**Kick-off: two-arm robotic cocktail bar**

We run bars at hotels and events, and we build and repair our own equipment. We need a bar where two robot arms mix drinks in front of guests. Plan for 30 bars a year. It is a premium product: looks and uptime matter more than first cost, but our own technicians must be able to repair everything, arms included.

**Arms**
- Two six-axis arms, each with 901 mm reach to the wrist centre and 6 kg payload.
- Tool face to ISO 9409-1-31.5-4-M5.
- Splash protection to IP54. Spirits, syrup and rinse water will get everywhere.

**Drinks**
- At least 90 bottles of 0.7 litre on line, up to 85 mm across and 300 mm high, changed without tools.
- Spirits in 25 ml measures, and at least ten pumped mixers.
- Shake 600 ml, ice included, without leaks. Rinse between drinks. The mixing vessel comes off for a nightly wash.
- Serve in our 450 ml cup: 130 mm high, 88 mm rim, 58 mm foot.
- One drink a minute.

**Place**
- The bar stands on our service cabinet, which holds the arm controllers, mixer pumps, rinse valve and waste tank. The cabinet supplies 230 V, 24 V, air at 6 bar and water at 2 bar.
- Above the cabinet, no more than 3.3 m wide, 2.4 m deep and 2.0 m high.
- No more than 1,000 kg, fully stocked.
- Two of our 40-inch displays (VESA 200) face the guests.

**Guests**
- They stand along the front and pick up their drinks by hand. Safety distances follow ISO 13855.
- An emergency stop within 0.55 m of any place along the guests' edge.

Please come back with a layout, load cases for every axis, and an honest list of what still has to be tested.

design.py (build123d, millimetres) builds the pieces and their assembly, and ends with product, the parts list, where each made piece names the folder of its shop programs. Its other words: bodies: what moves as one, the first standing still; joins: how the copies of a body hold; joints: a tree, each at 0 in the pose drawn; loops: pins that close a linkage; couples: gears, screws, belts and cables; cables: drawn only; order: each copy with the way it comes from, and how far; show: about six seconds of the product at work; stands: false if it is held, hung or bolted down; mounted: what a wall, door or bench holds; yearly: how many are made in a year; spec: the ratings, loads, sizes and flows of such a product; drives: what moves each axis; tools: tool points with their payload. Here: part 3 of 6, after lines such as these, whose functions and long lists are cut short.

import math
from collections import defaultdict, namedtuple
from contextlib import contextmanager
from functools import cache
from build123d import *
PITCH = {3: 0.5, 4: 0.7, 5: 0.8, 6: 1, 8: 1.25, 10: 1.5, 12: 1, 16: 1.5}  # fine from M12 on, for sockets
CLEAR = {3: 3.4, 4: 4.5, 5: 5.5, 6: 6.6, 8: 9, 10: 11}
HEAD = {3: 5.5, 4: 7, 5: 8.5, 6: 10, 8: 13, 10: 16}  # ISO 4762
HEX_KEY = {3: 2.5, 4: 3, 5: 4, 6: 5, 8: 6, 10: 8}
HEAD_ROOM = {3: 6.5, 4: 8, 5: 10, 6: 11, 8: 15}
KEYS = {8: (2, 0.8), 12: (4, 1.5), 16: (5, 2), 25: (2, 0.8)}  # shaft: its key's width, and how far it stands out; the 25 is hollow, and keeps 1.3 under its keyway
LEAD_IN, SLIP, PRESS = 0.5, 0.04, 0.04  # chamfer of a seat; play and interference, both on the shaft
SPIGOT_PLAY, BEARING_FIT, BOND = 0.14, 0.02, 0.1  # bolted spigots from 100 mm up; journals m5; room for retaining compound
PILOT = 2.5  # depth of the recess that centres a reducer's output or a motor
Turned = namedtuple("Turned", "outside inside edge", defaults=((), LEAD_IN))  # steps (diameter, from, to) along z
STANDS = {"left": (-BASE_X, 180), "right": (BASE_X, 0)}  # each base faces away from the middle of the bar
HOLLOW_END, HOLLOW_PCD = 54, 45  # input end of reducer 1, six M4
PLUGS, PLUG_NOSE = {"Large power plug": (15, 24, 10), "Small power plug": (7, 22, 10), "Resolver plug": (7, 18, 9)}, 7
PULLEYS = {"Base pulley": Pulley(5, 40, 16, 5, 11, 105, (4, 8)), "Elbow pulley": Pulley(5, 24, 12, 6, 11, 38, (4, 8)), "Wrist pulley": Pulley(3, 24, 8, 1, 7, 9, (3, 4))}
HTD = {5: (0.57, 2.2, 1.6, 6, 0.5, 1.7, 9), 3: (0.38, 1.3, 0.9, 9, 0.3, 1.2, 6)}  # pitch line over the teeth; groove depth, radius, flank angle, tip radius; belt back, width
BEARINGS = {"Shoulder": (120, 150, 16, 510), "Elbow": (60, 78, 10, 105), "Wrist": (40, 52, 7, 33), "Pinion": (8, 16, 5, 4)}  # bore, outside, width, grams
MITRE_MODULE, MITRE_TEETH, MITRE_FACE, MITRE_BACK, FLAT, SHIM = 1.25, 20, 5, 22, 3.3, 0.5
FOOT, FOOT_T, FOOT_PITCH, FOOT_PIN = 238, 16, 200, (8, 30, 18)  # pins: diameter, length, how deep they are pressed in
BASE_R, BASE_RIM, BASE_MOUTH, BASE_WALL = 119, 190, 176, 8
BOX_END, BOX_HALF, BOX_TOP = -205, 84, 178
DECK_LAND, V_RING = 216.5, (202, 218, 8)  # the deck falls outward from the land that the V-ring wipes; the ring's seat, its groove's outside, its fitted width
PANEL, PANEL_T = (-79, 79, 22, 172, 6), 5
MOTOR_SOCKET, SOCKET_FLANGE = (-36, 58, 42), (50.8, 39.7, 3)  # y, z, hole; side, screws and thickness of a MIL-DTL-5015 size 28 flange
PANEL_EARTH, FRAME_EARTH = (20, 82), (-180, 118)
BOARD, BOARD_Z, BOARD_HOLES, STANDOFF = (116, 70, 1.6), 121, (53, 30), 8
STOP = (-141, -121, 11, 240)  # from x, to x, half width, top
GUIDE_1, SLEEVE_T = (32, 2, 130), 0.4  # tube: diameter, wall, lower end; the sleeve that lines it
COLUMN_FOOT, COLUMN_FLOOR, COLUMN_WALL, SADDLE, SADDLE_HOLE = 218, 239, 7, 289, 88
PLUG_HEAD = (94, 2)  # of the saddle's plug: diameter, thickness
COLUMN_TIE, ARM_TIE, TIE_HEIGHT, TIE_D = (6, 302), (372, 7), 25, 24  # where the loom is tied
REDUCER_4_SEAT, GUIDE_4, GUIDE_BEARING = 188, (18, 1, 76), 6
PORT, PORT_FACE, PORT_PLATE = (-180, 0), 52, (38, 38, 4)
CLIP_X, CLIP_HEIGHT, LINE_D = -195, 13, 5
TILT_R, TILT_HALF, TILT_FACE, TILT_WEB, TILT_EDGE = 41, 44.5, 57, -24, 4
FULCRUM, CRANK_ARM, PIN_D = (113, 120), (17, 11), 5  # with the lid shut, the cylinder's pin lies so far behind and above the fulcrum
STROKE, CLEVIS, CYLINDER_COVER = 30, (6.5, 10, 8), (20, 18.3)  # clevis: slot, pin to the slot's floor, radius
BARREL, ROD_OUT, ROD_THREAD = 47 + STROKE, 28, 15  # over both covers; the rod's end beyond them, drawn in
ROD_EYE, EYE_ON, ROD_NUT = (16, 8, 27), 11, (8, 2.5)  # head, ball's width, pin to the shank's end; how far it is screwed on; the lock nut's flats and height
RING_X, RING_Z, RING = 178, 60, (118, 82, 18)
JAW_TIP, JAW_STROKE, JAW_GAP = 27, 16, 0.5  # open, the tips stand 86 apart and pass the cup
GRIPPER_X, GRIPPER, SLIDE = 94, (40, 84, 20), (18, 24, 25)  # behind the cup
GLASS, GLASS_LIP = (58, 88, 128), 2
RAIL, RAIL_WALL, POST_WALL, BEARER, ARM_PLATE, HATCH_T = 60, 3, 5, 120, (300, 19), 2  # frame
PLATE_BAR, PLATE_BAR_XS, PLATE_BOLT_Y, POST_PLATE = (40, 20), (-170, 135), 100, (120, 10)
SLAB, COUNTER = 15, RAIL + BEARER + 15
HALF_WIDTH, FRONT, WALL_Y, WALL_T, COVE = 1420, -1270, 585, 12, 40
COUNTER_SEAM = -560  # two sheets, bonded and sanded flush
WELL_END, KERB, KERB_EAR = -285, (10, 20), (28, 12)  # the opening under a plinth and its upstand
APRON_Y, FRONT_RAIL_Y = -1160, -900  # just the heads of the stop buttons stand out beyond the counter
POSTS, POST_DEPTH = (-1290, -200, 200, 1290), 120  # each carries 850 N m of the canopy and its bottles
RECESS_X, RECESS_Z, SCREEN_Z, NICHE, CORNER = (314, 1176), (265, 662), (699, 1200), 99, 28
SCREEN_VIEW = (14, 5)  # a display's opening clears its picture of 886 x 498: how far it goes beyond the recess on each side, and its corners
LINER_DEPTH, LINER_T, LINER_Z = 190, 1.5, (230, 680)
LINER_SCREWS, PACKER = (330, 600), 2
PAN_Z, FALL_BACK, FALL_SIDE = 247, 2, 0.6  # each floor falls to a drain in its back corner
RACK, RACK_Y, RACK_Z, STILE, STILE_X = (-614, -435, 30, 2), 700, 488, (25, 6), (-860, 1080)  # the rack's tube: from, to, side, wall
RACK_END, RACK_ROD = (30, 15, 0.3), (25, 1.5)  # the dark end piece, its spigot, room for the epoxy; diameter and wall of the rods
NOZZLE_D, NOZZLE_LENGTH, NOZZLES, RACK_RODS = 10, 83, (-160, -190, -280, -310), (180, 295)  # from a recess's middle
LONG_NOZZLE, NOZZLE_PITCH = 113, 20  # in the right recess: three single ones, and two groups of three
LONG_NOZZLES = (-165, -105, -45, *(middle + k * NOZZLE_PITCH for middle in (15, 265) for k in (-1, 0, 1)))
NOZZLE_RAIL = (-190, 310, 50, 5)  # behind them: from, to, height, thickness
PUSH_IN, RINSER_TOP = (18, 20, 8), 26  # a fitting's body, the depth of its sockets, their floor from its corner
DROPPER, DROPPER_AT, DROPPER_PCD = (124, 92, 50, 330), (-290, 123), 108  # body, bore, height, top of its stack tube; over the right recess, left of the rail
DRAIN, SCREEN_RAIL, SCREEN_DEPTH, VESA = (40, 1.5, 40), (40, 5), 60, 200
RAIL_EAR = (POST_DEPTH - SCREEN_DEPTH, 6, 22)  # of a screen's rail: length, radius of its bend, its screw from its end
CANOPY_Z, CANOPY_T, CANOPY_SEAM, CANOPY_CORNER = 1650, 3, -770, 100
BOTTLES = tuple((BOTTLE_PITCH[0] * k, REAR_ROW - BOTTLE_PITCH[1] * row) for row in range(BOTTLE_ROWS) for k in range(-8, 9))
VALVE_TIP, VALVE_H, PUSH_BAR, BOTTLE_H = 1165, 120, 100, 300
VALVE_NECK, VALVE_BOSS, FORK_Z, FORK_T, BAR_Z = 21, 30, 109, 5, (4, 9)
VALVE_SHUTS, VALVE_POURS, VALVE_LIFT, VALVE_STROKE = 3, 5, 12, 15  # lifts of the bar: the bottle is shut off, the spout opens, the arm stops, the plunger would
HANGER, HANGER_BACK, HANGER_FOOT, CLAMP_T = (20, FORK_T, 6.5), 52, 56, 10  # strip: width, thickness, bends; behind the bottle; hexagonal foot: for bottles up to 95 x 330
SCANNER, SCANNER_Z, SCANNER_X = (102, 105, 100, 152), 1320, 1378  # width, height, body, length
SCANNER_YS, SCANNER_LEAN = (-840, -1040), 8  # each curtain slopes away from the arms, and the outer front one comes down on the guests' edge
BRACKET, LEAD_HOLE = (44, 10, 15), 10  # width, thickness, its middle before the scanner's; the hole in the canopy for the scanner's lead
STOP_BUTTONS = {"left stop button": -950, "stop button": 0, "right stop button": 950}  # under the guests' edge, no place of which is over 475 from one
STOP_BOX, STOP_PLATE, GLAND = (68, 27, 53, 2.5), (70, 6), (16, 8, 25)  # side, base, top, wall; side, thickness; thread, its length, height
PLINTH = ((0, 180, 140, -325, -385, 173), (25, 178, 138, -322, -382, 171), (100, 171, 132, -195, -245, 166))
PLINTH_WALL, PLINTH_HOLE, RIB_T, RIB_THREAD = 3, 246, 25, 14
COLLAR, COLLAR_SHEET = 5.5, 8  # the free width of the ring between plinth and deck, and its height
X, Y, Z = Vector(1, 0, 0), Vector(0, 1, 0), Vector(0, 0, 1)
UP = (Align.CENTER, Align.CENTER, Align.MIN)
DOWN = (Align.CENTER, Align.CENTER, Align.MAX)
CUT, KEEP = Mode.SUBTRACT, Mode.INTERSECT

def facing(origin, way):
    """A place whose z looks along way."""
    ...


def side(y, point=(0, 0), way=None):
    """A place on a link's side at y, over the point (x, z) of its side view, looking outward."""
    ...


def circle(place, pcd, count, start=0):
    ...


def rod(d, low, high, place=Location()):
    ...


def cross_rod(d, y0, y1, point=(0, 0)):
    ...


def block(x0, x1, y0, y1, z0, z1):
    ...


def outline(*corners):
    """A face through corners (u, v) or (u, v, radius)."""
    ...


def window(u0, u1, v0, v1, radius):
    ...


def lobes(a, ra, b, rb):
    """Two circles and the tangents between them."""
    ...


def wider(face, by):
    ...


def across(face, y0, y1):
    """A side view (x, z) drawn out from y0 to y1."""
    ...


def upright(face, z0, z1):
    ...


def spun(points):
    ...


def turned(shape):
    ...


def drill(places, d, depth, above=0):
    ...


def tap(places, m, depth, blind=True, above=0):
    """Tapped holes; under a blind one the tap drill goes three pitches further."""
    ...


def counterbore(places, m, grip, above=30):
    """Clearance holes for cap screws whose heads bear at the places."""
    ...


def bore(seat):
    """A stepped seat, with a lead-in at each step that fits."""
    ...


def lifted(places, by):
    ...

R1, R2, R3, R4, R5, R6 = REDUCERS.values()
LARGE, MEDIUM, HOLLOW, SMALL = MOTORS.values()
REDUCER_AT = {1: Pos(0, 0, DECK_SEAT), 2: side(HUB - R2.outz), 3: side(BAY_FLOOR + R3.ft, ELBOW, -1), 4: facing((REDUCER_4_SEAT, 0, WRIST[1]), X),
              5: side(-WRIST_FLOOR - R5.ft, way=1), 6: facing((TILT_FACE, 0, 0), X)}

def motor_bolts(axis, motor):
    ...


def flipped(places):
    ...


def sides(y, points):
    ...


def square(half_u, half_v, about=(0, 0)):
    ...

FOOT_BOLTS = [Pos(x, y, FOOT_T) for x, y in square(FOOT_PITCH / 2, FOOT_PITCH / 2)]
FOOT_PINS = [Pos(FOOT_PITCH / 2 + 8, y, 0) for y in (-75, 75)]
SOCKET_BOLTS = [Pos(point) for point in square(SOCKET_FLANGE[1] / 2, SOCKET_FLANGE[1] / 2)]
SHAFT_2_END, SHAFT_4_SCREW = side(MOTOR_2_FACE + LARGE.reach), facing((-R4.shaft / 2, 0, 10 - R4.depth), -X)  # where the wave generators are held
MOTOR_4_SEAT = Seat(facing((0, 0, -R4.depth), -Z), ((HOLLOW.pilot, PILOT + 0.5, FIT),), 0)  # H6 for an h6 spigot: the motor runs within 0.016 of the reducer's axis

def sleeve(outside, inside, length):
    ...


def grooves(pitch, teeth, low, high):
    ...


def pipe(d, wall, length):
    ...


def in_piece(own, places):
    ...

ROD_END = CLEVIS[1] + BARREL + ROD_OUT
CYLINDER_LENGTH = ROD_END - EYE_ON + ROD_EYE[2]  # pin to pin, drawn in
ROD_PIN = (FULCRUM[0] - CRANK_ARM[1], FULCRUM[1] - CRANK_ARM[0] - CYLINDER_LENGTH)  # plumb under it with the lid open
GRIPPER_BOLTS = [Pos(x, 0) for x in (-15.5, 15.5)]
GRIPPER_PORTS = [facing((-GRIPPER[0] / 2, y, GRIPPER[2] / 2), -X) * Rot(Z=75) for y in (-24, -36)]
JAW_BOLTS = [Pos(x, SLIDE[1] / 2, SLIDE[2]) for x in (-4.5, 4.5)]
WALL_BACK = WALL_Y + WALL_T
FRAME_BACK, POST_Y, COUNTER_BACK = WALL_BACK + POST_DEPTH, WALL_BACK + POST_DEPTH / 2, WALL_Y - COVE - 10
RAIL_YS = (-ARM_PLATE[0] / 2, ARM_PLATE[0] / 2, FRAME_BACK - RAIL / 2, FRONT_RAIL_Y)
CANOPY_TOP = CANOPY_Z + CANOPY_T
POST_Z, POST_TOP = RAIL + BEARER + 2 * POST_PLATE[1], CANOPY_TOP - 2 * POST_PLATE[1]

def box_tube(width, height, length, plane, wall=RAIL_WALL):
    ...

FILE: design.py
POST_HEADS = [Pos(x, POST_Y, CANOPY_TOP) * Rot(Y=180) for x in POSTS]
POST_BOLTS = [Pos(x, y, POST_PLATE[1]) for x, y in square(POST_PLATE[0] / 2 - 14, POST_DEPTH / 2 - 13)]


def post_plate():
    return upright(window(-POST_PLATE[0] / 2, POST_PLATE[0] / 2, -POST_DEPTH / 2, POST_DEPTH / 2, 4), 0, POST_PLATE[1])


def make_post_pad():
    with BuildPart() as pad:
        add(post_plate())
        tap(POST_BOLTS, 8, POST_PLATE[1], blind=False)
    return pad.part


def make_post_foot():
    with BuildPart() as foot:
        add(post_plate())
        drill(POST_BOLTS, 10, POST_PLATE[1])
    return foot.part


SCREEN_RAIL_ZS, POST_SPAN = [(sum(SCREEN_Z) + s * VESA) / 2 for s in (1, -1)], POSTS[3] - POSTS[2]
POST_HOLES = [facing((s * RAIL / 2, y, z - POST_Z), X * s) for s in (1, -1) for y, zs in ((0, LINER_SCREWS), (POST_DEPTH / 2 - RAIL_EAR[2], SCREEN_RAIL_ZS)) for z in zs]
SCREEN_THREADS = sides(SCREEN_DEPTH, square(VESA / 2, VESA / 2, (0, sum(SCREEN_Z) / 2)))  # VESA 200


def make_wall_post():
    with BuildPart() as post:
        add(box_tube(RAIL, POST_DEPTH, POST_TOP - POST_Z, Plane.XY, POST_WALL))
        tap(POST_HOLES, 5, POST_WALL, blind=False)
    return post.part


def folded(width, depth, t, radius):
    """The section of a sheet whose ends are folded toward y = 0."""
    x = width / 2
    return outline((-x, 0), (-x, depth, radius + t), (x, depth, radius + t), (x, 0), (x - t, 0), (x - t, depth - t, radius), (t - x, depth - t, radius), (t - x, 0))


def make_screen_rail():
    (height, t), (ear, radius, screw), width = SCREEN_RAIL, RAIL_EAR, LINERS["recess"]
    with BuildPart() as rail:
        extrude(folded(width, ear, t, radius), height / 2, both=True)
        drill([facing((width / 2, screw, 0), X)], CLEAR[5], width)
        drill(sides(ear, [(x, 0) for x in (VESA / 2, -VESA / 2)]), CLEAR[6], t)
    return rail.part


HATCH_BOLTS = [facing((x, s * y, -ARM_PLATE[1]), -Z) for x, y in ((-136, 35), (-30, 94), (53, 65)) for s in (1, -1)]


def hatchway():
    """Motor and belt of axis 1 come out downward, with the arm left standing."""
    return outline((-125, -52, 10), (-65, -76, 20), (42, -99, 10), (42, 99, 10), (-65, 76, 20), (-125, 52, 10))


def make_base_hatch():
    with BuildPart() as hatch:
        extrude(Face(hatchway().outer_wire().offset_2d(20)), HATCH_T, dir=-Z)
        drill(lifted(HATCH_BOLTS, HATCH_T - ARM_PLATE[1]), CLEAR[5], HATCH_T)
    return hatch.part


BAR_THREADS = [Pos(0, y) for y in (-PLATE_BOLT_Y, PLATE_BOLT_Y)]
PLATE_BOLTS = [Pos(x, 0) * place for x in PLATE_BAR_XS for place in BAR_THREADS]


def make_plate_bar():
    with BuildPart() as bar:
        Box(PLATE_BAR[0], ARM_PLATE[0] - RAIL, PLATE_BAR[1], align=DOWN)
        tap(BAR_THREADS, 10, PLATE_BAR[1], blind=False)
    return bar.part


def make_arm_plate():
    """Ground flat, and bolted to the frame after all welding, on shim foil where a corner needs it."""
    with BuildPart() as plate:
        extrude(window(BOX_END - 5, ARM_PLATE[0] / 2, *RAIL_YS[:2], 12), -ARM_PLATE[1])
        tap(lifted(FOOT_BOLTS, -FOOT_T), 10, ARM_PLATE[1], blind=False)
        drill(FOOT_PINS, 8, ARM_PLATE[1])
        drill(PLATE_BOLTS, CLEAR[10], ARM_PLATE[1])
        extrude(hatchway(), -ARM_PLATE[1], mode=CUT)
        tap(HATCH_BOLTS + [Pos(FRAME_EARTH)], 5, 10)
    return plate.part


def stand(hand, z):
    x, heading = STANDS[hand]
    return Pos(x, 0, z) * Rot(Z=heading)


WELL = FOOT / 2 + 8
KERB_ENDS = (WELL_END - KERB[0], WELL + KERB[0])
RIB_BOLTS = sides(RIB_T / 2, [(x + math.copysign(KERB_EAR[0] / 2, x), KERB[1] / 2) for x in KERB_ENDS])


def well():
    """Under each plinth: room to unplug, unbolt and lift out the arm."""
    return window(WELL_END, WELL, -WELL, WELL, 25)


def make_kerb():
    """Keeps what is spilt on the counter out of the well. The plinth's ribs are screwed to its ears."""
    with BuildPart() as kerb:
        with BuildSketch():
            add(wider(well(), KERB[0]))
            add(window(KERB_ENDS[0] - KERB_EAR[0], KERB_ENDS[1] + KERB_EAR[0], RIB_T / 2, RIB_T / 2 + KERB_EAR[1], 3))
            add(well(), mode=CUT)
        extrude(amount=KERB[1])
        drill(RIB_BOLTS, CLEAR[4], 0, KERB_EAR[1])
    return kerb.part


def make_counter():
    with BuildPart() as counter:
        with BuildSketch():
            add(outline((-HALF_WIDTH, COUNTER_SEAM), (HALF_WIDTH, COUNTER_SEAM), (HALF_WIDTH, COUNTER_BACK), (-HALF_WIDTH, COUNTER_BACK)))
            add([stand(hand, 0) * well() for hand in STANDS], mode=CUT)
        extrude(amount=-SLAB)
    return counter.part


def make_counter_front():
    with BuildPart() as front:
        extrude(outline((-HALF_WIDTH, FRONT, 20), (HALF_WIDTH, FRONT, 20), (HALF_WIDTH, COUNTER_SEAM), (-HALF_WIDTH, COUNTER_SEAM)), -SLAB)
    return front.part


def wall_openings():
    spans = [RECESS_X, (-RECESS_X[1], -RECESS_X[0])]
    more, corner = SCREEN_VIEW
    views = [window(low - more, high + more, *SCREEN_Z, corner) for low, high in spans]
    return [window(*x, *RECESS_Z, CORNER) for x in spans] + views + [window(-NICHE, NICHE, *RECESS_Z, CORNER)]


STOP_BOXES = {name: side(APRON_Y - RAIL / 2 - STOP_PLATE[1], (x, COUNTER - SLAB - STOP_PLATE[0] / 2 - 1)) for name, x in STOP_BUTTONS.items()}
STOP_BOX_BOLTS, STOP_ENTRY = [Pos(20, 27), Pos(-20, -27)], side(-STOP_BOX[0] / 2, (0, STOP_BOX[1] / 2))


def make_stop_plate():
    with BuildPart() as plate:
        with BuildSketch():
            RectangleRounded(STOP_PLATE[0], STOP_PLATE[0], 5)
        extrude(amount=-STOP_PLATE[1])
        tap(STOP_BOX_BOLTS, 4, STOP_PLATE[1], blind=False)
    return plate.part


def make_wall():
    with BuildPart() as wall:
        section = outline((COUNTER_BACK, COUNTER), (WALL_Y, COUNTER, COVE), (WALL_Y, CANOPY_Z), (WALL_BACK, CANOPY_Z), (WALL_BACK, COUNTER - WALL_T, COVE + WALL_T), (COUNTER_BACK, COUNTER - WALL_T))
        extrude(Plane.YZ * section, HALF_WIDTH, both=True)
        add([across(opening, WALL_Y - 1, WALL_BACK + 1) for opening in wall_openings()], mode=CUT)
    return wall.part


LINERS = {"recess": POST_SPAN - RAIL - 2 * PACKER, "niche": POSTS[2] - POSTS[1] - RAIL - 2 * PACKER}
LINER_BEND, RECESS_MIDDLE, NOZZLE_TOP = 2, sum(RECESS_X) / 2, LINER_Z[1] + 28
OUTLETS = [Pos(x + offset, RACK_Y, NOZZLE_TOP) for x, offsets in ((-RECESS_MIDDLE, NOZZLES), (RECESS_MIDDLE, LONG_NOZZLES)) for offset in offsets]  # four mixers for the shaker, nine for the cup
PAN_AT, PAN_FLOOR = Pos(0, WALL_BACK, PAN_Z) * Rot(Y=FALL_SIDE), Rot(X=-FALL_BACK)
RINSER = PAN_FLOOR * Pos(0, RACK_Y - WALL_BACK, LINER_T)
SPRAY_AT = PAN_AT * RINSER * Pos(0, 0, RINSER_TOP)
SPRAYS = [Pos(0, RACK_Y, NOZZLE_TOP), SPRAY_AT * Pos(0, 0, -NOZZLE_LENGTH) * Rot(Y=180)]  # down on the upturned shaker, and up into it
FEEDS = OUTLETS + SPRAYS
CUP_CHUTE, DROPPER_BOLTS = Pos(RECESS_MIDDLE, WALL_BACK, LINER_Z[1] + LINER_T) * Pos(DROPPER_AT), flipped(circle(Pos(), DROPPER_PCD, 4, 45))


def liner(width):
    """Sides and back of a recess, folded from one sheet."""
    with BuildPart() as sheet:
        extrude(folded(width, LINER_DEPTH, LINER_T, LINER_BEND), LINER_Z[1] - LINER_Z[0])
        drill([facing((width / 2, POST_DEPTH / 2, z - LINER_Z[0]), X) for z in LINER_SCREWS], CLEAR[6], width)
    return sheet.part


def ceiling(width, tubes=(), holes=()):
    with BuildPart() as sheet:
        extrude(window(-width / 2, width / 2, 0, LINER_DEPTH, LINER_BEND + LINER_T), LINER_T)
        for place, d in [(Pos(x, RACK_Y - WALL_BACK), NOZZLE_D + 0.2) for x in tubes] + list(holes):
            drill([place], d, 0, LINER_T)
    return sheet.part


def drain_at(width):
    margin = DRAIN[0] / 2 + 6
    return PAN_FLOOR * Pos(width / 2 - margin, LINER_DEPTH - margin, LINER_T)


def pan(width, tubes=()):
    """A floor that is welded in between the liner's three walls. Its front is folded up, level with the sill."""
    t, x, back, fall = LINER_T, width / 2 - LINER_T, LINER_DEPTH - LINER_T, math.tan(math.radians(FALL_BACK))
    section = outline((0, 40), (0, 0, LINER_BEND + t), (LINER_DEPTH, -LINER_DEPTH * fall), (LINER_DEPTH, t - LINER_DEPTH * fall), (t, t - t * fall, LINER_BEND), (t, 40))
    with BuildPart() as sheet:
        extrude(Plane.YZ * section, width / 2, both=True)
        add(Rot(Y=-FALL_SIDE) * upright(outline((-x, -1), (x, -1), (x, back, LINER_BEND), (-x, back, LINER_BEND)), -40, RECESS_Z[0] - PAN_Z), mode=KEEP)
        for place, d in [(drain_at(width), DRAIN[0])] + [(place, NOZZLE_D) for place in tubes]:
            drill([place], d + 0.2, t + 1, 1)
    return sheet.part


def make_recess_liner():
    return liner(LINERS["recess"])


def make_niche_liner():
    return liner(LINERS["niche"])


def make_left_ceiling():
    return ceiling(LINERS["recess"], NOZZLES, [(Pos(x, RACK_Y - WALL_BACK), RACK_ROD[0] + 0.2) for x in RACK_RODS])


def make_right_ceiling():
    return ceiling(LINERS["recess"], LONG_NOZZLES, [(Pos(DROPPER_AT), DROPPER[1]), *((Pos(DROPPER_AT) * place * Rot(X=180), CLEAR[4]) for place in DROPPER_BOLTS)])


def make_recess_floor():
    return pan(LINERS["recess"])


def make_niche_ceiling():
    return ceiling(LINERS["niche"], [0])


def make_niche_floor():
    return pan(LINERS["niche"], [RINSER])


def make_drain():
    return pipe(*DRAIN)


def make_nozzle():
    return pipe(NOZZLE_D, 1, NOZZLE_LENGTH)


def make_long_nozzle():
    return pipe(NOZZLE_D, 1, LONG_NOZZLE)


def make_nozzle_rail():
    start, end, height, thickness = NOZZLE_RAIL
    with BuildPart() as rail:
        Box(end - start, thickness, height, align=(Align.MIN, Align.MIN, Align.MAX))
    return rail.part


def make_rack_rod():
    return pipe(*RACK_ROD, NOZZLE_TOP - RACK_Z)


def make_rack_bar():
    start, end, size, wall = RACK
    return box_tube(size, size, end - start, Plane.YZ, wall)


def make_rack_end():
    """Closes the rack's tube, and takes the knock if a tool brushes it."""
    size, wall = RACK[2:]
    spigot = size - 2 * wall - RACK_END[2]
    with BuildPart() as end:
        with BuildSketch():
            RectangleRounded(size, size, 2 * wall)
        extrude(amount=RACK_END[0])
        with BuildSketch():
            RectangleRounded(spigot, spigot, wall + 0.5)
        extrude(amount=-RACK_END[1])
    return end.part


def make_recess_stile():
    with BuildPart() as stile:
        Box(*STILE, LINER_Z[1] - PAN_Z, align=UP)
    return stile.part


HANGER_END, BOTTLE_TOP = VALVE_TIP + FORK_Z, VALVE_TIP + VALVE_H + BOTTLE_H
CLAMP_WAY, CLAMP_WALL, FORK_ANGLE = (HANGER[0] + 0.4, 3, 8), 9, -45  # the clamp's seat: width, depth, its mouth; the fork opens toward the gap between the next bottles
HANGER_THREAD = Pos(0, 0, CANOPY_Z)
CLAMP_THREAD = side(HANGER_BACK + sum(CLAMP_WAY[1:]) + CLAMP_WALL, (0, CLAMP_T / 2))
THUMB_SCREW = 16
HANGERS = [Pos(x, y) for x, y in BOTTLES]
SCANNER_THREADS = [facing((SCANNER[0] / 2, y, 80), X) for y in (4, 42)]
BRACKET_BOLTS = [Pos((SCANNER[0] + BRACKET[1]) / 2, y - BRACKET[2], CANOPY_Z - SCANNER_Z) for y in (-14, 14)]
LEANING = Rot(X=-SCANNER_LEAN) * side(SCANNER[2] / 2, way=-1)  # a scanner on its bracket
# Two scan across the front, and one down each end
SCANNERS = [Pos(0, y, SCANNER_Z) for y in SCANNER_YS] + [Pos(s * SCANNER_X, SCANNER_YS[0], SCANNER_Z) * Rot(Z=90 * s) for s in (-1, 1)]
SCANNER_PLUGS = [(mount * LEANING * Pos(0, SCANNER[1] / 2, 10)).position for mount in SCANNERS]
LEAD_HOLES = [Pos(plug.X, plug.Y, CANOPY_Z) for plug in SCANNER_PLUGS]


def make_canopy():
    with BuildPart() as canopy:
        add(upright(outline((-HALF_WIDTH, CANOPY_SEAM), (HALF_WIDTH, CANOPY_SEAM), (HALF_WIDTH, WALL_BACK), (-HALF_WIDTH, WALL_BACK)), CANOPY_Z, CANOPY_TOP))
        drill(lifted(HANGERS, CANOPY_Z), CLEAR[6], 0, CANOPY_T)
    return canopy.part


def make_canopy_front():
    with BuildPart() as front:
        add(upright(outline((-HALF_WIDTH, FRONT, CANOPY_CORNER), (HALF_WIDTH, FRONT, CANOPY_CORNER), (HALF_WIDTH, CANOPY_SEAM), (-HALF_WIDTH, CANOPY_SEAM)), CANOPY_Z, CANOPY_TOP))
        drill(LEAD_HOLES, LEAD_HOLE, 0, CANOPY_T)
        drill([mount * place for mount in SCANNERS for place in BRACKET_BOLTS], CLEAR[5], 0, CANOPY_T)
    return front.part


def make_scanner_bracket():
    width, thickness, ahead = BRACKET
    with BuildPart() as bracket:
        with BuildSketch(Plane.YZ.offset(SCANNER[0] / 2)):
            add(outline((-ahead - width / 2, 0, 5), (width / 2 - ahead, 0, 5), *((u - ahead, CANOPY_Z - SCANNER_Z) for u in (width / 2, -width / 2))))
        extrude(amount=thickness)
        drill([LEANING * place for place in SCANNER_THREADS], CLEAR[5], 0, thickness)
        tap(BRACKET_BOLTS, 5, 15)
    return bracket.part


def hanger_fork():
    """The valve's neck slides in through the flared mouth, and its square boss drops into the seat, which the mouth is too narrow to let out."""
    half, mouth = VALVE_BOSS / 2 + 9, VALVE_NECK / 2 + 1
    with BuildSketch() as fork:
        RectangleRounded(2 * half, 2 * half, 6)
        RectangleRounded(VALVE_BOSS + 0.6, VALVE_BOSS + 0.6, 3, mode=CUT)
        add(Rot(Z=FORK_ANGLE) * outline((0, -mouth), (14, -mouth), (40, -mouth - 8), (40, mouth + 8), (14, mouth), (0, mouth)), mode=CUT)
    return fork.face()


def hanger_foot():
    with BuildSketch() as foot:
        RegularPolygon(HANGER_FOOT / 2, 6, major_radius=False)
        fillet(foot.vertices(), 3)
    return foot.face()


def make_bottle_hanger():
    """One strip, with the foot bent over at its top and the fork at its bottom. Its screw stands right over the bottle."""
    width, t, radius = HANGER
    with BuildPart() as hanger:
        with BuildSketch(Plane((0, width, (HANGER_END + CANOPY_Z) / 2), Z, -X)):
            add(folded(CANOPY_Z - HANGER_END, HANGER_BACK + t - width, t, radius))
        extrude(amount=width / 2, both=True)
        add([upright(hanger_fork(), HANGER_END, HANGER_END + t), upright(hanger_foot(), CANOPY_Z - t, CANOPY_Z)])
        tap([HANGER_THREAD], 6, t, blind=False)
    return hanger.part


def make_bottle_clamp():
    """Hooks on the hanger from the side and slides down onto the bottle's foot; its thumb screw presses the strip into the seat."""
    (width, seat, mouth), front, back = CLAMP_WAY, HANGER_BACK - CLAMP_WALL, CLAMP_THREAD.position.Y
    x, half, lip = width / 2, width / 2 + CLAMP_WALL, HANGER_BACK + seat
    with BuildPart() as clamp:
        with BuildSketch():
            add(outline((half, back, 4), (-half, back, 4), (-half, front, 20), (-10, -32, 8), (10, -32, 8), (half, front, 20)))
            add(outline((-x, HANGER_BACK), (x, HANGER_BACK), (x, lip), (half + 1, lip), (half + 1, lip + mouth), (-x, lip + mouth, 2)), mode=CUT)
        extrude(amount=CLAMP_T)
        tap([CLAMP_THREAD], 5, CLAMP_WALL, blind=False)
    return clamp.part


PLINTH_INWARD = ((0, -1, -0.6, 0.5, 1, -1), (-0.55, -1, -0.6, 0.45, 0.95, -1), (-1, -0.9, -0.55, -0.3, 0.25, -0.95))  # how each size goes with the wall


def plinth_outline(z, tail, tail_corner, nose_corner, nose, half):
    with BuildSketch() as plan:
        with BuildLine():
            ThreePointArc((tail_corner, -half), (tail, 0), (tail_corner, half))
            Line((tail_corner, half), (nose_corner, half))
            ThreePointArc((nose_corner, half), (nose, 0), (nose_corner, -half))
            Line((nose_corner, -half), (tail_corner, -half))
        make_face()
    return Pos(0, 0, z or -5) * plan.face()


@cache
def plinth(less=0):
    plans = [plinth_outline(*(size + less * share for size, share in zip(*rows))) for rows in zip(PLINTH, PLINTH_INWARD)]
    with BuildPart() as body:
        add(Solid.make_loft([plan.fillet_2d(22 - less, plan.vertices()).outer_wire() for plan in plans], ruled=True))
        fillet(body.faces().sort_by(Axis.Z)[-1].edges(), 6 - less)
    return body.part

@cache
def plinth_screws():
    shots = [((-275, 6, 200), -Z), ((-345, 6, 200), -Z), ((-450, 6, 11), X), ((150, 6, 200), -Z), ((250, 6, 75), -X), ((250, 6, 12), -X)]
    return [facing(*min(plinth().find_intersection_points(Axis(start, way)), key=lambda hit: (hit[0] - Vector(start)).length)) for start, way in shots]


def plinth_half(hand):
    with BuildPart() as shell:
        add(plinth())
        add(plinth(PLINTH_WALL), mode=CUT)
        add(block(-400, 200, hand * 0.3, hand * 200, 0.5, 120), mode=KEEP)
        add([rod(PLINTH_HOLE, 80, 120), upright(plinth_notch(), 80, 120)], mode=CUT)
        if hand > 0:
            drill(plinth_screws(), CLEAR[4], 6, 2)
    return shell.part


def plinth_notch(gap=PLINTH_HOLE / 2 - BASE_R):
    return window(STOP[0] - gap, -100, -STOP[2] - gap, STOP[2] + gap, gap + 1.5)


def make_plinth_collar():
    """The dark ring round the column: sponge, stretched over deck and stop block, which the plinth squeezes by a good quarter."""
    with BuildPart() as collar:
        with BuildSketch():
            Circle(BASE_R + COLLAR)
            add(plinth_notch(COLLAR))
            Circle(BASE_R - 0.4, mode=CUT)
            add(window(STOP[0] + 0.4, STOP[1] - 0.4, 0.4 - STOP[2], STOP[2] - 0.4, 0.5), mode=CUT)
        extrude(amount=-COLLAR_SHEET)
    return collar.part


def make_plinth_screwed_half():
    return plinth_half(1)


def make_plinth_fixed_half():
    return plinth_half(-1)


def plinth_rib(side_view, screws):
    """Follows the shell under its seam and closes it over the well."""
    with BuildPart() as rib:
        cut = (plinth(PLINTH_WALL + 0.04) & across(side_view, RIB_T / 2, 50)).faces().sort_by(Axis.Y)[0]
        extrude(cut, RIB_T, dir=-Y)
        tap(screws, 4, RIB_THREAD)
    return rib.part


def make_nose_rib():
    foot, over, end = KERB_ENDS[0] - 0.5, KERB[1] + 0.5, STOP[0] - COLLAR
    return plinth_rib(outline((-400, 0), (foot, 0), (foot, over), (-262, over), (-262, 60), (-235, 80), (end, 80), (end, 120), (-400, 120)), plinth_screws()[:3] + RIB_BOLTS[:1])


def make_tail_rib():
    foot, over, end = KERB_ENDS[1] + 0.5, KERB[1] + 0.5, BASE_R + COLLAR
    return plinth_rib(outline((200, 0), (foot, 0), (foot, over), (end, over), (end, 120), (200, 120)), plinth_screws()[3:] + RIB_BOLTS[1:])


# ---------------------------------------------------------------- bought parts
def thread(place, m, length, male=False):
    return {"male": male, "d": m, "pitch": PITCH[m], "from": place.position, "to": (place * Pos(0, 0, -length)).position}


def make_screw(m, length):
    with BuildPart() as screw:
        add(spun([(0, -length), (0.38 * m, -length), (m / 2, 0.12 * m - length), (m / 2, 0), (HEAD[m] / 2, 0), (HEAD[m] / 2, 0.9 * m), (0.45 * HEAD[m], m), (0, m)]))
        with BuildSketch(Plane.XY.offset(m)):
            RegularPolygon(HEX_KEY[m] / 2, 6, major_radius=False)
        extrude(amount=-0.55 * m, mode=CUT)
    return screw.part


def make_set_screw(m, length):
    with BuildPart() as screw:
        add(spun([(0, -length), (0.38 * m, -length), (m / 2, 0.12 * m - length), (m / 2, 0), (0, 0)]))
        with BuildSketch():
            RegularPolygon(m / 4, 6, major_radius=False)
        extrude(amount=-m / 2, mode=CUT)
    return screw.part


def make_thumb_screw():
    with BuildPart() as screw:
        add(turned(Turned(((5, -THUMB_SCREW, 0), (10, 0, 7.5), (20, 7.5, 11.5)))))  # its knurl is left off
    return screw.part


def make_nut(m, flats, height):
    with BuildPart() as nut:
        with BuildSketch():
            RegularPolygon(flats / 2, 6, major_radius=False)
        extrude(amount=height)
        add(spun([(m / 2, 0), (flats / 2, 0), (flats / 2 + 1.25, 1), (flats / 2 + 1.25, height - 1), (flats / 2, height), (m / 2, height)]), mode=KEEP)
    return nut.part


def keyed(d, low, high, key_from=None, play=0):
    """A shaft with its parallel key, or with play the bore for one."""
    width, stands = KEYS[d]
    return [rod(d, low, high), block(0, d / 2 + stands + 2 * play, -width / 2 - play / 4, width / 2 + play / 4, low if key_from is None else key_from, high)]


def key_outline():
    return lobes((-3, 0), 1, (3, 0), 1)


def make_key():
    with BuildPart() as key:
        extrude(key_outline(), 2)
    return key.part


def seal_ring(unit):
    return rod((unit.body + unit.outd) / 2, unit.outz - 6, unit.outz - 3)


def make_reducer_housing(unit):
    with BuildPart() as housing:
        add(turned(Turned(((unit.body, -unit.depth, 0), (unit.od, 0, unit.ft), (unit.body, unit.ft, unit.outz - 3)),
                          ((unit.shaft + 0.2, -unit.depth, 2), (unit.outd + 0.2, 2, unit.outz - 3)), 0.3)))
        add(seal_ring(unit), mode=CUT)
        drill(circle(Pos(0, 0, unit.ft), unit.pcd, unit.n), CLEAR[unit.m], unit.ft)
        if unit is R4:
            bore(MOTOR_4_SEAT)
            tap(in_piece(REDUCER_AT[4], motor_bolts(4, HOLLOW)), HOLLOW.m, 8)
            drill([Rot(Z=-90) * SHAFT_4_SCREW], 4, 1, unit.body / 2)  # for the key of the set screw
    return housing.part


def make_reducer_seal(unit):
    with BuildPart() as seal:
        add(seal_ring(unit))
        Hole(unit.outd / 2 - 0.04 * (unit.body - unit.outd))  # the lip presses on the output
    return seal.part


def output_threads(unit):
    return circle(Pos(0, 0, unit.outz), unit.opcd, unit.on)


def make_reducer_output(unit):
    with BuildPart() as output:
        add(turned(Turned(((unit.outd, 2.1, unit.outz),), ((unit.shaft + 0.2, 2.1, unit.outz),), 0.3)))
        drill(output_threads(unit), unit.om, 2 * unit.om + 1.5)
    return output.part


def make_reducer_input(unit):
    end = -unit.depth - unit.stub
    with BuildPart() as shaft:
        add(rod(unit.shaft, end + 0.5 * (not unit.stub), unit.outz - 1))
        if unit is R1:
            add(rod(HOLLOW_END, end, -unit.depth - 0.4))
            drill(circle(Pos(0, 0, end + 6), HOLLOW_PCD, 6), 4, 6)
        if unit in (R1, R4):
            Hole((unit.bore if unit is R1 else HOLLOW.bore) / 2)
        if unit is R2:
            floor = in_piece(REDUCER_AT[2], [SHAFT_2_END])
            add(keyed(unit.bore, end, floor[0].position.Z, play=0.1), mode=CUT)
            counterbore(lifted(floor, 6), 5, 6, unit.outz)
        if unit is R4:
            add([rod(HOLLOW.pilot, end, end + PILOT + 0.5), *keyed(unit.bore, end, end + 21, play=0.1)], mode=CUT)
            drill([SHAFT_4_SCREW], 3, 5)
        if unit in (R3, R5):
            add(keyed(unit.shaft, end, -unit.depth - 2))
        if unit is R6:
            add(rod(10.5, MITRE_BACK + SHIM - TILT_FACE, -unit.depth - 0.4))
            add(block(FLAT, 5, -4, 4, end, MITRE_BACK - TILT_FACE), mode=CUT)
    return shaft.part


def motor_stages(motor):
    """Where the stator ends and the brake ends, and the resolver's diameter."""
    return -0.62 * motor.length, 14 - motor.length, motor.side - 2 * PLUGS[motor.plug][0] - 4


def motor_case(motor, low, high):
    with BuildPart() as case:
        with BuildSketch(Plane.XY.offset(low)):
            Rectangle(motor.side, motor.side)
            Circle(motor.corner / 2, mode=KEEP)
            with PolarLocations(motor.pcd / 2 + 4, 4, 45):  # room for screws and driver
                SlotCenterToCenter(8, HEAD_ROOM[motor.m] + 0.5, mode=CUT)
        extrude(amount=high - low)
    return case.part


def rotor_d(motor):
    return max(0.48 * motor.side, motor.shaft + 8)


def make_motor_stator(motor):
    end = motor_stages(motor)[0]
    with BuildPart() as stator:
        with BuildSketch():
            Rectangle(motor.side, motor.side)
            Circle(motor.corner / 2, mode=KEEP)
        extrude(amount=-motor.flange)
        add(motor_case(motor, end, -motor.flange))
        Cylinder(motor.pilot / 2, PILOT, align=UP)
        drill(circle(Pos(), motor.pcd, 4, 45), CLEAR[motor.m], motor.flange)
        Hole(motor.shaft / 2 + 0.05)
        add(rod(rotor_d(motor) + 1, end + 6, -motor.flange - 4), mode=CUT)
    return stator.part


def make_motor_rotor(motor):
    end = motor_stages(motor)[0]
    with BuildPart() as rotor:
        add(keyed(motor.shaft, 3 - motor.length, motor.reach, motor.reach - min(16, motor.reach / 2)))
        add([rod(rotor_d(motor), end + 6.2, -motor.flange - 4.2), rod(0.7 * motor.side, end - 5, end - 2)])  # magnets, brake disc
        if motor.bore:
            Hole(motor.bore / 2)
        if motor is LARGE:
            drill([Pos(0, 0, motor.reach)], 5, 12.5)  # DIN 332 DR M5
    return rotor.part


def plug_seats(motor):
    return {name: Rot(Z=turn) * Pos((motor.side - PLUGS[name][0]) / 2 - 1, 0, motor_stages(motor)[1] - 4) for name, turn in ((motor.plug, 0), ("Resolver plug", motor.turn))}


def plug_nose(name):
    """One corner is cut off as a key."""
    u, v = (size / 2 - 1.5 for size in PLUGS[name][:2])
    return upright(outline((-u, -v), (u, -v), (u, v - 2), (u - 2, v), (-u, v)), 0, PLUG_NOSE)


def make_motor_brake(motor):
    end, back, _ = motor_stages(motor)
    with BuildPart() as brake:
        add(motor_case(motor, back, end))
        add([rod(motor.shaft + 0.1, back, end), rod(0.7 * motor.side + 1, end - 5.2, end - 1.8)], mode=CUT)
        for name, seat in plug_seats(motor).items():
            with Locations(seat):
                Box(*PLUGS[name][:2], 4, align=UP)
            add(seat * plug_nose(name), mode=CUT)
    return brake.part


def make_motor_resolver(motor):
    _, back, d = motor_stages(motor)
    with BuildPart() as resolver:
        add(turned(Turned(((d, -motor.length, back),), (), 1)))
        add(rod(motor.shaft + 0.4, 2 - motor.length, back), mode=CUT)
        if motor.bore:
            add(rod(motor.bore + 6, 2 - motor.length - GUIDE_BEARING, -motor.length))
            add(rod(motor.bore, -motor.length - GUIDE_BEARING, back), mode=CUT)
    return resolver.part


def make_motor_plug(name):
    with BuildPart() as plug:
        Box(*PLUGS[name], align=DOWN)
        chamfer(plug.edges().group_by(Axis.Z)[0], 1)
        add(plug_nose(name))
    return plug.part


def make_motor_socket():
    side_, _, thickness = SOCKET_FLANGE
    with BuildPart() as socket:
        with BuildSketch():
            RectangleRounded(side_, side_, 5)
        extrude(amount=thickness)
        add(turned(Turned(((MOTOR_SOCKET[2] - 0.6, -PANEL_T, 0), (44.4, 0, 22)))))
        drill([Pos(0, 0, 22)], 38, 14)
        drill(SOCKET_BOLTS, CLEAR[3], 0, thickness)
    return socket.part


def tip_radius(pulley):
    return pulley.pitch * pulley.teeth / math.pi / 2 - HTD[pulley.pitch][0]


def pulley_thread(pulley, radius):
    """The set screw lies in a tooth gap, across from the key."""
    return facing((-radius, 0, pulley.hub + 1 + pulley.face / 2), -X)


def make_pulley(pulley, flanged):
    low, high, r = pulley.hub + 1, pulley.hub + 1 + pulley.face, tip_radius(pulley)
    with BuildPart() as wheel:
        add(rod(2 * r, low, high))
        add(grooves(pulley.pitch, pulley.teeth, low, high), mode=CUT)
        add(rod(1.3 * r, 0, high + 1))
        if flanged:
            add([rod(2 * r + 4, pulley.hub, low), rod(2 * r + 4, high, high + 1)])
        add(keyed(pulley.bore, 0, high + 1, play=0.1), mode=CUT)
        drill([pulley_thread(pulley, r)], pulley.screw[0], r)
    return wheel.part


def make_belt(name, centres):
    pulley = PULLEYS[name]
    r, (*_, back, width) = tip_radius(pulley), HTD[pulley.pitch]
    with BuildPart() as belt:
        with BuildSketch():
            add(lobes((0, 0), r + back, (-centres, 0), r + back))
            add(lobes((0, 0), r, (-centres, 0), r), mode=CUT)
        extrude(amount=width / 2, both=True)
    return belt.part


MITRE_THREAD = facing((8, 0, MITRE_BACK - 4), X)


def make_mitre_gear():
    """About its cone's apex."""
    m, r, slant = MITRE_MODULE, MITRE_MODULE * MITRE_TEETH / 2, math.sqrt(0.5)
    inner = 1 - MITRE_FACE * slant / r
    flank = [(-1.25, 0.5), (-0.5, 0.66), (0, 0.86), (0.5, 1.1), (1.2, 1.52)]  # height over the pitch cone and half a gap, in modules
    gap = [Vector(r + h * m * slant, s * w * m, r - h * m * slant) for s in (1, -1) for h, w in flank[::s]]
    cutter = Solid.make_loft([Wire.make_polygon([p * f for p in gap]) for f in (inner - 0.05, 1.05)], ruled=True)
    tip, root = (r + m * slant, r - m * slant), (r - 1.6 * m * slant, r + 1.6 * m * slant)
    with BuildPart() as gear:
        add(spun([(4, inner * root[1]), (inner * root[0], inner * root[1]), (inner * tip[0], inner * tip[1]), tip, root, (8, root[1] + 1), (8, MITRE_BACK), (4, MITRE_BACK)]))
        add([Rot(Z=360 * (k + 0.25) / MITRE_TEETH) * cutter for k in range(MITRE_TEETH)], mode=CUT)
        drill([MITRE_THREAD], 3, 5)
    return gear.part


def make_bearing_ring(size, outer):
    d, outside, width, _ = size
    split = d + 0.3 * (outside - d)
    play = SLIP * (size != BEARINGS["Pinion"])  # a support bearing slides into its seat, on medium retaining compound
    with BuildPart() as ring:
        add(turned(sleeve(outside - play, split + 0.1, width) if outer else sleeve(split, d, width)))
        if play:
            with Locations((0, 0, width / 2)):  # its balls, as one bead on the inner ring that runs in the outer's groove
                Torus((d + outside) / 4, (outside - d) / 8 + 0.1 * outer, mode=CUT if outer else Mode.ADD)
    return ring.part


def make_stud_part(m, length, flats, *steps, hollow=0):
    """A fitting that screws in: thread, hexagon, and round steps (diameter, top)."""
    with BuildPart() as part:
        Cylinder(m / 2, length, align=DOWN)
        with BuildSketch():
            RegularPolygon(flats / 2, 6, major_radius=False)
        extrude(amount=3)
        for d, top in steps:
            Cylinder(d / 2, top, align=UP)
        chamfer(part.edges().group_by(Axis.Z)[-1], 0.5)
        if hollow:
            Hole(hollow / 2)
    return part.part


TOOL_PLUG, THROTTLE, COUPLING = (16, 46, 26, 11), (8, 13, 10, 7), (12, 19, 16, 9)  # body, height, length and diameter of the outlet


def make_angled_part(m, length, flats, d, top, spout, spout_d):
    """The same with an outlet at a right angle, along x."""
    with BuildPart() as part:
        add(make_stud_part(m, length, flats, (d, top)))
        add(rod(spout_d, 0, spout, facing((0, 0, top - d / 2), X)))
    return part.part


def make_standoff():
    with BuildPart() as post:
        add(make_stud_part(3, PANEL_T, 5.5, (5.4, STANDOFF)))
        drill([Pos(0, 0, STANDOFF)], 3, 6)
    return post.part


def make_line_clip():
    with BuildPart() as clip:
        add(make_stud_part(5, 6, 12, (10, 7)))
        add(rod(16, -6, 6, facing((0, 0, CLIP_HEIGHT), X)))
        add(rod(LINE_D + 0.5, -7, 7, facing((0, 0, CLIP_HEIGHT), X)), mode=CUT)
    return clip.part


TERMINAL_MOUTH = facing((13.7, 0, 2.8), X)


def make_loom_tie():
    eye = facing((0, 0, TIE_HEIGHT), X)
    with BuildPart() as tie:
        add(make_stud_part(4, 6, 8, (6, TIE_HEIGHT - TIE_D / 2)))
        add(rod(TIE_D + 2.6, -2.4, 2.4, eye))
        add(rod(TIE_D, -4, 4, eye), mode=CUT)
    return tie.part


def make_grommet_sleeve(d, low, high):
    """Lines a bore, with a lip over each end."""
    with BuildPart() as grommet:
        add([rod(d, low, high), rod(d + 1.6, high, high + 1), rod(d + 1.6, low - 1, low)])
        add(rod(d - 2 * SLEEVE_T, low - 1, high + 1), mode=CUT)
    return grommet.part


def make_ring_terminal():
    with BuildPart() as terminal:
        add([rod(9.5, 0, 1), block(0, 8.1, -2.4, 2.4, 0, 1), rod(5.6, -6.2, 0, TERMINAL_MOUTH)])
        add([rod(5.3, 0, 1), rod(3.6, -6.2, 0, TERMINAL_MOUTH)], mode=CUT)
    return terminal.part


def make_blanking_plug(d, depth, web=3):
    """Its bead springs out behind the cast wall."""
    r = d / 2
    with BuildPart() as plug:
        add(spun([(0, 0), (r + 0.6, 0), (r + 0.6, -depth), (r + 1.5, -depth), (r - 1, -depth - 3), (r - 4, -depth - 3), (r - 4, -web), (0, -web)]))
    return plug.part


def make_saddle_plug():
    """Its head lies on the saddle, so that it can't be pushed into the column."""
    with BuildPart() as plug:
        add(make_blanking_plug(SADDLE_HOLE, COLUMN_WALL, web=1))
        Cylinder(PLUG_HEAD[0] / 2, PLUG_HEAD[1], align=UP)
    return plug.part


VALVE_PORTS = [Pos(x, y, PORT_PLATE[2]) for x in (-10, 0, 10) for y in (-5.5, 5.5)]


def make_valve_block():
    with BuildPart() as valves:
        with BuildSketch():
            RectangleRounded(*PORT_PLATE[:2], 3)
        extrude(amount=PORT_PLATE[2])
        extrude(window(-11.5, 11.5, -11.5, 11.5, 5), -16)
        with Locations(*[(x, 0, -16) for x in (-7, 0, 7)]):
            Box(6, 16, 12, align=DOWN)
        drill([Pos(x, y, PORT_PLATE[2]) for x, y in square(15, 15)], CLEAR[3], PORT_PLATE[2])
        drill(VALVE_PORTS, 5, 6)
    return valves.part


def make_dowel(d, length):
    with BuildPart() as pin:
        add(turned(Turned(((d, 0, length),))))
    return pin.part


def make_diamond_pin(d, length, shank):
    """Above its shank it bears on two lands only, along x, and gives way along y, toward the round pin or spigot that it is paired with."""
    r, land = d / 2, 0.6
    with BuildPart() as pin:
        add(turned(Turned(((d + BEARING_FIT, 0, shank), (d - SLIP, shank, length)))))
        with BuildSketch(Plane.XY.offset(shank)):
            Circle(d)
            add(outline((r, -land), (r, land), (0, 0.4 * d), (-r, land), (-r, -land), (0, -0.4 * d)), mode=CUT)
        extrude(amount=length, mode=CUT)
    return pin.part


def make_clevis_pin(grip):
    with BuildPart() as pin:
        add([rod(8, 0, 1.5), rod(PIN_D - SLIP, -grip - 0.1, 0), rod(4, -grip - 1, 0), rod(PIN_D - SLIP, -grip - 2.2, -grip - 0.85)])
    return pin.part


def make_e_clip():
    with BuildPart() as clip:
        with BuildSketch():
            Circle(4.5)
            Circle(2, mode=CUT)
            Rectangle(5, 3.3, align=(Align.MIN, Align.CENTER), mode=CUT)
        extrude(amount=0.7)
    return clip.part


def make_o_ring(inside, cord):
    with BuildPart() as ring:
        Torus((inside + cord) / 2, cord / 2)
    return ring.part


def make_v_ring():
    """As fitted: stretched on its seat, its lip bent on the land."""
    r, top = V_RING[0] / 2 - 0.3, V_RING[2]
    with BuildPart() as ring:
        add(spun([(r, top), (r, 1.6), (r + 6.3, -0.3), (r + 6.6, 0.7), (r + 2, 2.4), (r + 5, 2.8), (r + 5, top)]))
    return ring.part


CYLINDER_AT = Pos(ROD_PIN[0], 0, ROD_PIN[1] + CYLINDER_LENGTH)
CYLINDER_END, PISTON = -CLEVIS[1] - BARREL, (-36, -28)
CYLINDER_PORTS = [facing((-CYLINDER_COVER[0] / 2, 0, z), -X) for z in (-15, CYLINDER_END + 8)]


def make_cylinder_body():
    (slot, floor, r), (u, v) = CLEVIS, (size / 2 for size in CYLINDER_COVER)
    with BuildPart() as body:
        add([rod(17.3, CYLINDER_END, -floor), rod(10, CYLINDER_END - 8, CYLINDER_END)])
        add([upright(window(-u, u, -v, v, 4), low, high) for low, high in ((CYLINDER_END, CYLINDER_END + 12.5), (-floor - 9.5, -floor))])
        add(across(outline((-r, -floor), (r, -floor), (r, r, r - 0.1), (-r, r, r - 0.1)), -v, v))
        add(block(-u, u, -slot / 2, slot / 2, -floor, r), mode=CUT)
        add([cross_rod(PIN_D, -v, v), rod(16, PISTON[0] - STROKE, PISTON[1]), rod(5.1, -ROD_END, PISTON[0])], mode=CUT)
        drill(CYLINDER_PORTS, 5, 5)
    return body.part


def make_cylinder_rod():
    with BuildPart() as piston:
        add([rod(15.9, *PISTON), rod(5, -ROD_END, PISTON[1])])
    return piston.part


def make_rod_eye():
    head, width, length = ROD_EYE
    with BuildPart() as eye:
        add([cross_rod(head, 1 - width / 2, width / 2 - 1), cross_rod(7.7, -width / 2, width / 2)])  # its ball is drawn fast
        add(spun([(0, 6), (2.5, 6), (4.4, 14), (4.4, length), (0, length)]))
        with BuildSketch(Plane.XY.offset(length)):
            RegularPolygon(4.5, 6, major_radius=False)
        extrude(amount=-4)
        add(cross_rod(PIN_D, -width, width), mode=CUT)
        drill([Pos(0, 0, length)], 5, EYE_ON + 3)
    return eye.part


def make_gripper_body():
    half, end = SLIDE[0] / 2 + 0.05, SLIDE[1] + JAW_STROKE
    with BuildPart() as body:
        with BuildSketch():
            RectangleRounded(*GRIPPER[:2], 2)
        extrude(amount=GRIPPER[2])
        add([block(-half, half, -end, end, 7, GRIPPER[2]), block(-half - 2, half + 2, -end, end, 11.95, 15.05)], mode=CUT)
        drill(GRIPPER_BOLTS, CLEAR[4], 0, GRIPPER[2])
        drill(GRIPPER_PORTS, 5, 5)
    return body.part


def make_gripper_slide():
    """With its rack; the pinion between the two racks is inside the unit."""
    half, length, top = SLIDE[0] / 2, *SLIDE[1:]
    with BuildPart() as slide:
        add([block(-half, half, JAW_GAP / 2, length, 12, top), block(-half - 2, half + 2, JAW_GAP / 2, length, 12, 15)])
        add([block(0.5, half, -length - JAW_STROKE, length, 7.05, 11.5), block(0.5, half, JAW_GAP / 2, length, 11, 12)])
        drill(JAW_BOLTS, 4, 9)
    return slide.part


def make_glass():
    foot, rim, height = GLASS
    mouth = RING[1] / 2 - 0.1
    with BuildPart() as glass:
        add(spun([(0, -height), (foot / 2, -height), (mouth, 0), (rim / 2, 0), (rim / 2, GLASS_LIP), (mouth - 1, GLASS_LIP), (foot / 2 - 1, 1.5 - height), (0, 1.5 - height)]))
    return glass.part


def make_screen():
    with BuildPart() as screen:
        add(block(RECESS_X[0] - 20, RECESS_X[1] + 20, 0, 18, SCREEN_Z[0] - 6, SCREEN_Z[1] + 6).translate((-sum(RECESS_X) / 2, 0, 0)))
        add(block(-300, 300, 18, SCREEN_DEPTH, SCREEN_Z[0] + 70, SCREEN_Z[1] - 125))
        drill(SCREEN_THREADS, 6, 10)
    return screen.part


def make_bottle():
    with BuildPart() as bottle:
        add(spun([(9.5, 0), (14, 0), (15, 70, 30), (39, 110, 30), (39, BOTTLE_H, 6), (0, BOTTLE_H), (0, BOTTLE_H - 6), (36, BOTTLE_H - 6), (36, 111, 27), (12, 71, 33), (9.5, 25)]))
    return bottle.part


CHAMBER, SPOUT, INLET = (27.6, 52, 96), (10, 6), 8  # 25 ml: diameter, floor, roof; the plunger's tube and its bore; the bore from the bottle


def make_metering_valve():
    seat, nose = FORK_Z + FORK_T, BAR_Z[1] + VALVE_STROKE
    with BuildPart() as valve:
        add(spun([(0, nose), (8, nose), (15, 36), (17, 48), (VALVE_NECK / 2, 48), (VALVE_NECK / 2, seat), (21, seat), (21, VALVE_H), (9.5, VALVE_H), (9.5, VALVE_H + 20), (0, VALVE_H + 20)]))
        add([upright(window(-half, half, -half, half, 4), low, high) for half, low, high in ((20, 48, 100), (VALVE_BOSS / 2, FORK_Z, seat))])  # sight chamber, boss
        add([rod(*CHAMBER), rod(SPOUT[0] + 0.06, 0, CHAMBER[1]), rod(INLET, CHAMBER[2], VALVE_H + 20)], mode=CUT)
        add(across(window(-13, 13, 56, 92, 2), -21, -19), mode=CUT)  # window
    return valve.part


def make_valve_plunger():
    """Pushed up, its plug slides into the inlet before its ports rise into the chamber. Lip seals, air vent and return spring aren't drawn"""
    floor, top = CHAMBER[1], CHAMBER[2] - VALVE_SHUTS
    with BuildPart() as plunger:
        add([rod(SPOUT[0], 0, floor), rod(14, floor, floor + 2), rod(4, floor, top), rod(INLET - 0.06, top - 6, top)])
        add(block(-PUSH_BAR / 2, PUSH_BAR / 2, -6, 6, *BAR_Z))  # spans the shaker's mouth, whose rim pushes it up
        add([rod(SPOUT[1], 0, floor - 3), across(window(-2.5, 2.5, floor - 11, floor - VALVE_POURS, 1), -6, 6)], mode=CUT)
    return plunger.part


def make_push_in_elbow():
    """The end of the tube that it grips is its origin; the hose leaves along y."""
    d, depth, corner = PUSH_IN
    legs = [facing((0, 0, corner), way) for way in (-Z, Y)]
    with BuildPart() as elbow:
        add([rod(d, corner - 2, corner + depth, leg) for leg in legs] + [block(-7, 7, -7, 7, corner - 7, corner + 7)])
        add([rod(NOZZLE_D, corner, corner + depth, leg) for leg in legs] + [rod(NOZZLE_D - 2, 0, corner, leg) for leg in legs], mode=CUT)
        add(block(-4.5, 4.5, -4.5, 4.5, corner - 4.5, corner + 4.5), mode=CUT)
    return elbow.part


def make_spray_head():
    d, depth, _ = PUSH_IN
    with BuildPart() as head:
        add(turned(Turned(((d, -depth, 4), (12, 4, 12)), ((NOZZLE_D, -depth, 0), (NOZZLE_D - 2, 0, 9), (2, 9, 12)), 0.3)))
    return head.part


def make_cup_dropper():
    d, bore_, height, top = DROPPER
    with BuildPart() as dropper:
        add(turned(Turned(((d, 0, height), (bore_ + 4, height, top)), ((bore_, 0, top),))))
        drill(DROPPER_BOLTS, 4, 12)
    return dropper.part


def make_scanner_body():
    u, v = SCANNER[0] / 2, SCANNER[1] / 2
    plan = outline((-u, v, 4), (-u, -v, u - 0.5), (u, -v, u - 0.5), (u, v, 4))
    with BuildPart() as body:
        add(upright(plan, 0, SCANNER[2]))
        add(upright(plan, 21, 22) - upright(wider(plan, -0.8), 21, 22), mode=CUT)  # seam of the plug's cover
        add(across(window(-16, 16, 62, 84, 5), -v, 3 - v), mode=CUT)  # display
        drill(SCANNER_THREADS, 5, 10)
    return body.part


def make_scanner_head():
    low, high = SCANNER[2:]
    with BuildPart() as head:
        add(spun([(0, low), (48, low), (48, low + 3), (36, low + 3), (47, high - 17), (47, high - 3, 3), (29, high - 3), (28, high), (0, high)]))
    return head.part


def stop_box(low, high):
    half, _, top, wall = STOP_BOX[0] / 2, *STOP_BOX[1:]
    plan = window(-half, half, -half, half, 5)
    return upright(plan, low, high) - upright(wider(plan, -wall), wall, top - wall)


def make_stop_box():
    with BuildPart() as box:
        add(stop_box(0, STOP_BOX[1]))
        drill(STOP_BOX_BOLTS, CLEAR[4], 0, STOP_BOX[3])
        add(rod(GLAND[0] + 6, -GLAND[1], -1, STOP_ENTRY))
        drill([STOP_ENTRY], *GLAND[:2])
    return box.part


def make_stop_box_lid():
    top = STOP_BOX[2]
    with BuildPart() as lid:
        add([stop_box(STOP_BOX[1], top), rod(29.5, top - 10, top + 11)])
        add([rod(22.1, top + 1, top + 8), rod(18.1, top + 8, top + 11)], mode=CUT)
    return lid.part


def make_stop_button():
    top = STOP_BOX[2]
    with BuildPart() as button:
        add(spun([(0, top + 6), (11, top + 6), (11, top + 8), (9, top + 8), (9, top + 20), (20, top + 20), (20, top + 39, 9), (0, top + 39)]))
    return button.part


def make_washer(inside, outside, thickness):
    with BuildPart() as washer:
        Cylinder(outside / 2, thickness, align=UP)
        Hole(inside / 2)
    return washer.part


# ---------------------------------------------------------------- list of pieces
PIECES = {}
WHITE, WHITE_PLASTIC, BLACK, RED = "#f1efe8 paint", "#f1efe8 plastic", "#1c1c1e paint", "#b8201c paint"
CAST, ALLOY, STAINLESS, MILD = "aluminium A356", "aluminium 6061-T6", "stainless steel 304", "mild steel S235"


def made(material, finish, *names):
    for name in names:
        PIECES[name] = {"folder": name.lower().replace(" ", "_"), "material": material, "finish": finish}


def bought(name, what, finish, material, grams, **more):
    PIECES[name] = {"bought": what, "finish": finish, "material": material, "grams": round(grams, 1), **more}


def fitting(name, what, finish, material, grams, m, length):
    bought(name, what, finish, material, grams, threads=[thread(Pos(), m, length, True)])


made(CAST, BLACK, "Base")
made(CAST, WHITE, "Column", "Upper arm", "Elbow housing", "Wrist housing")
made(ALLOY, WHITE, "Tilt body")
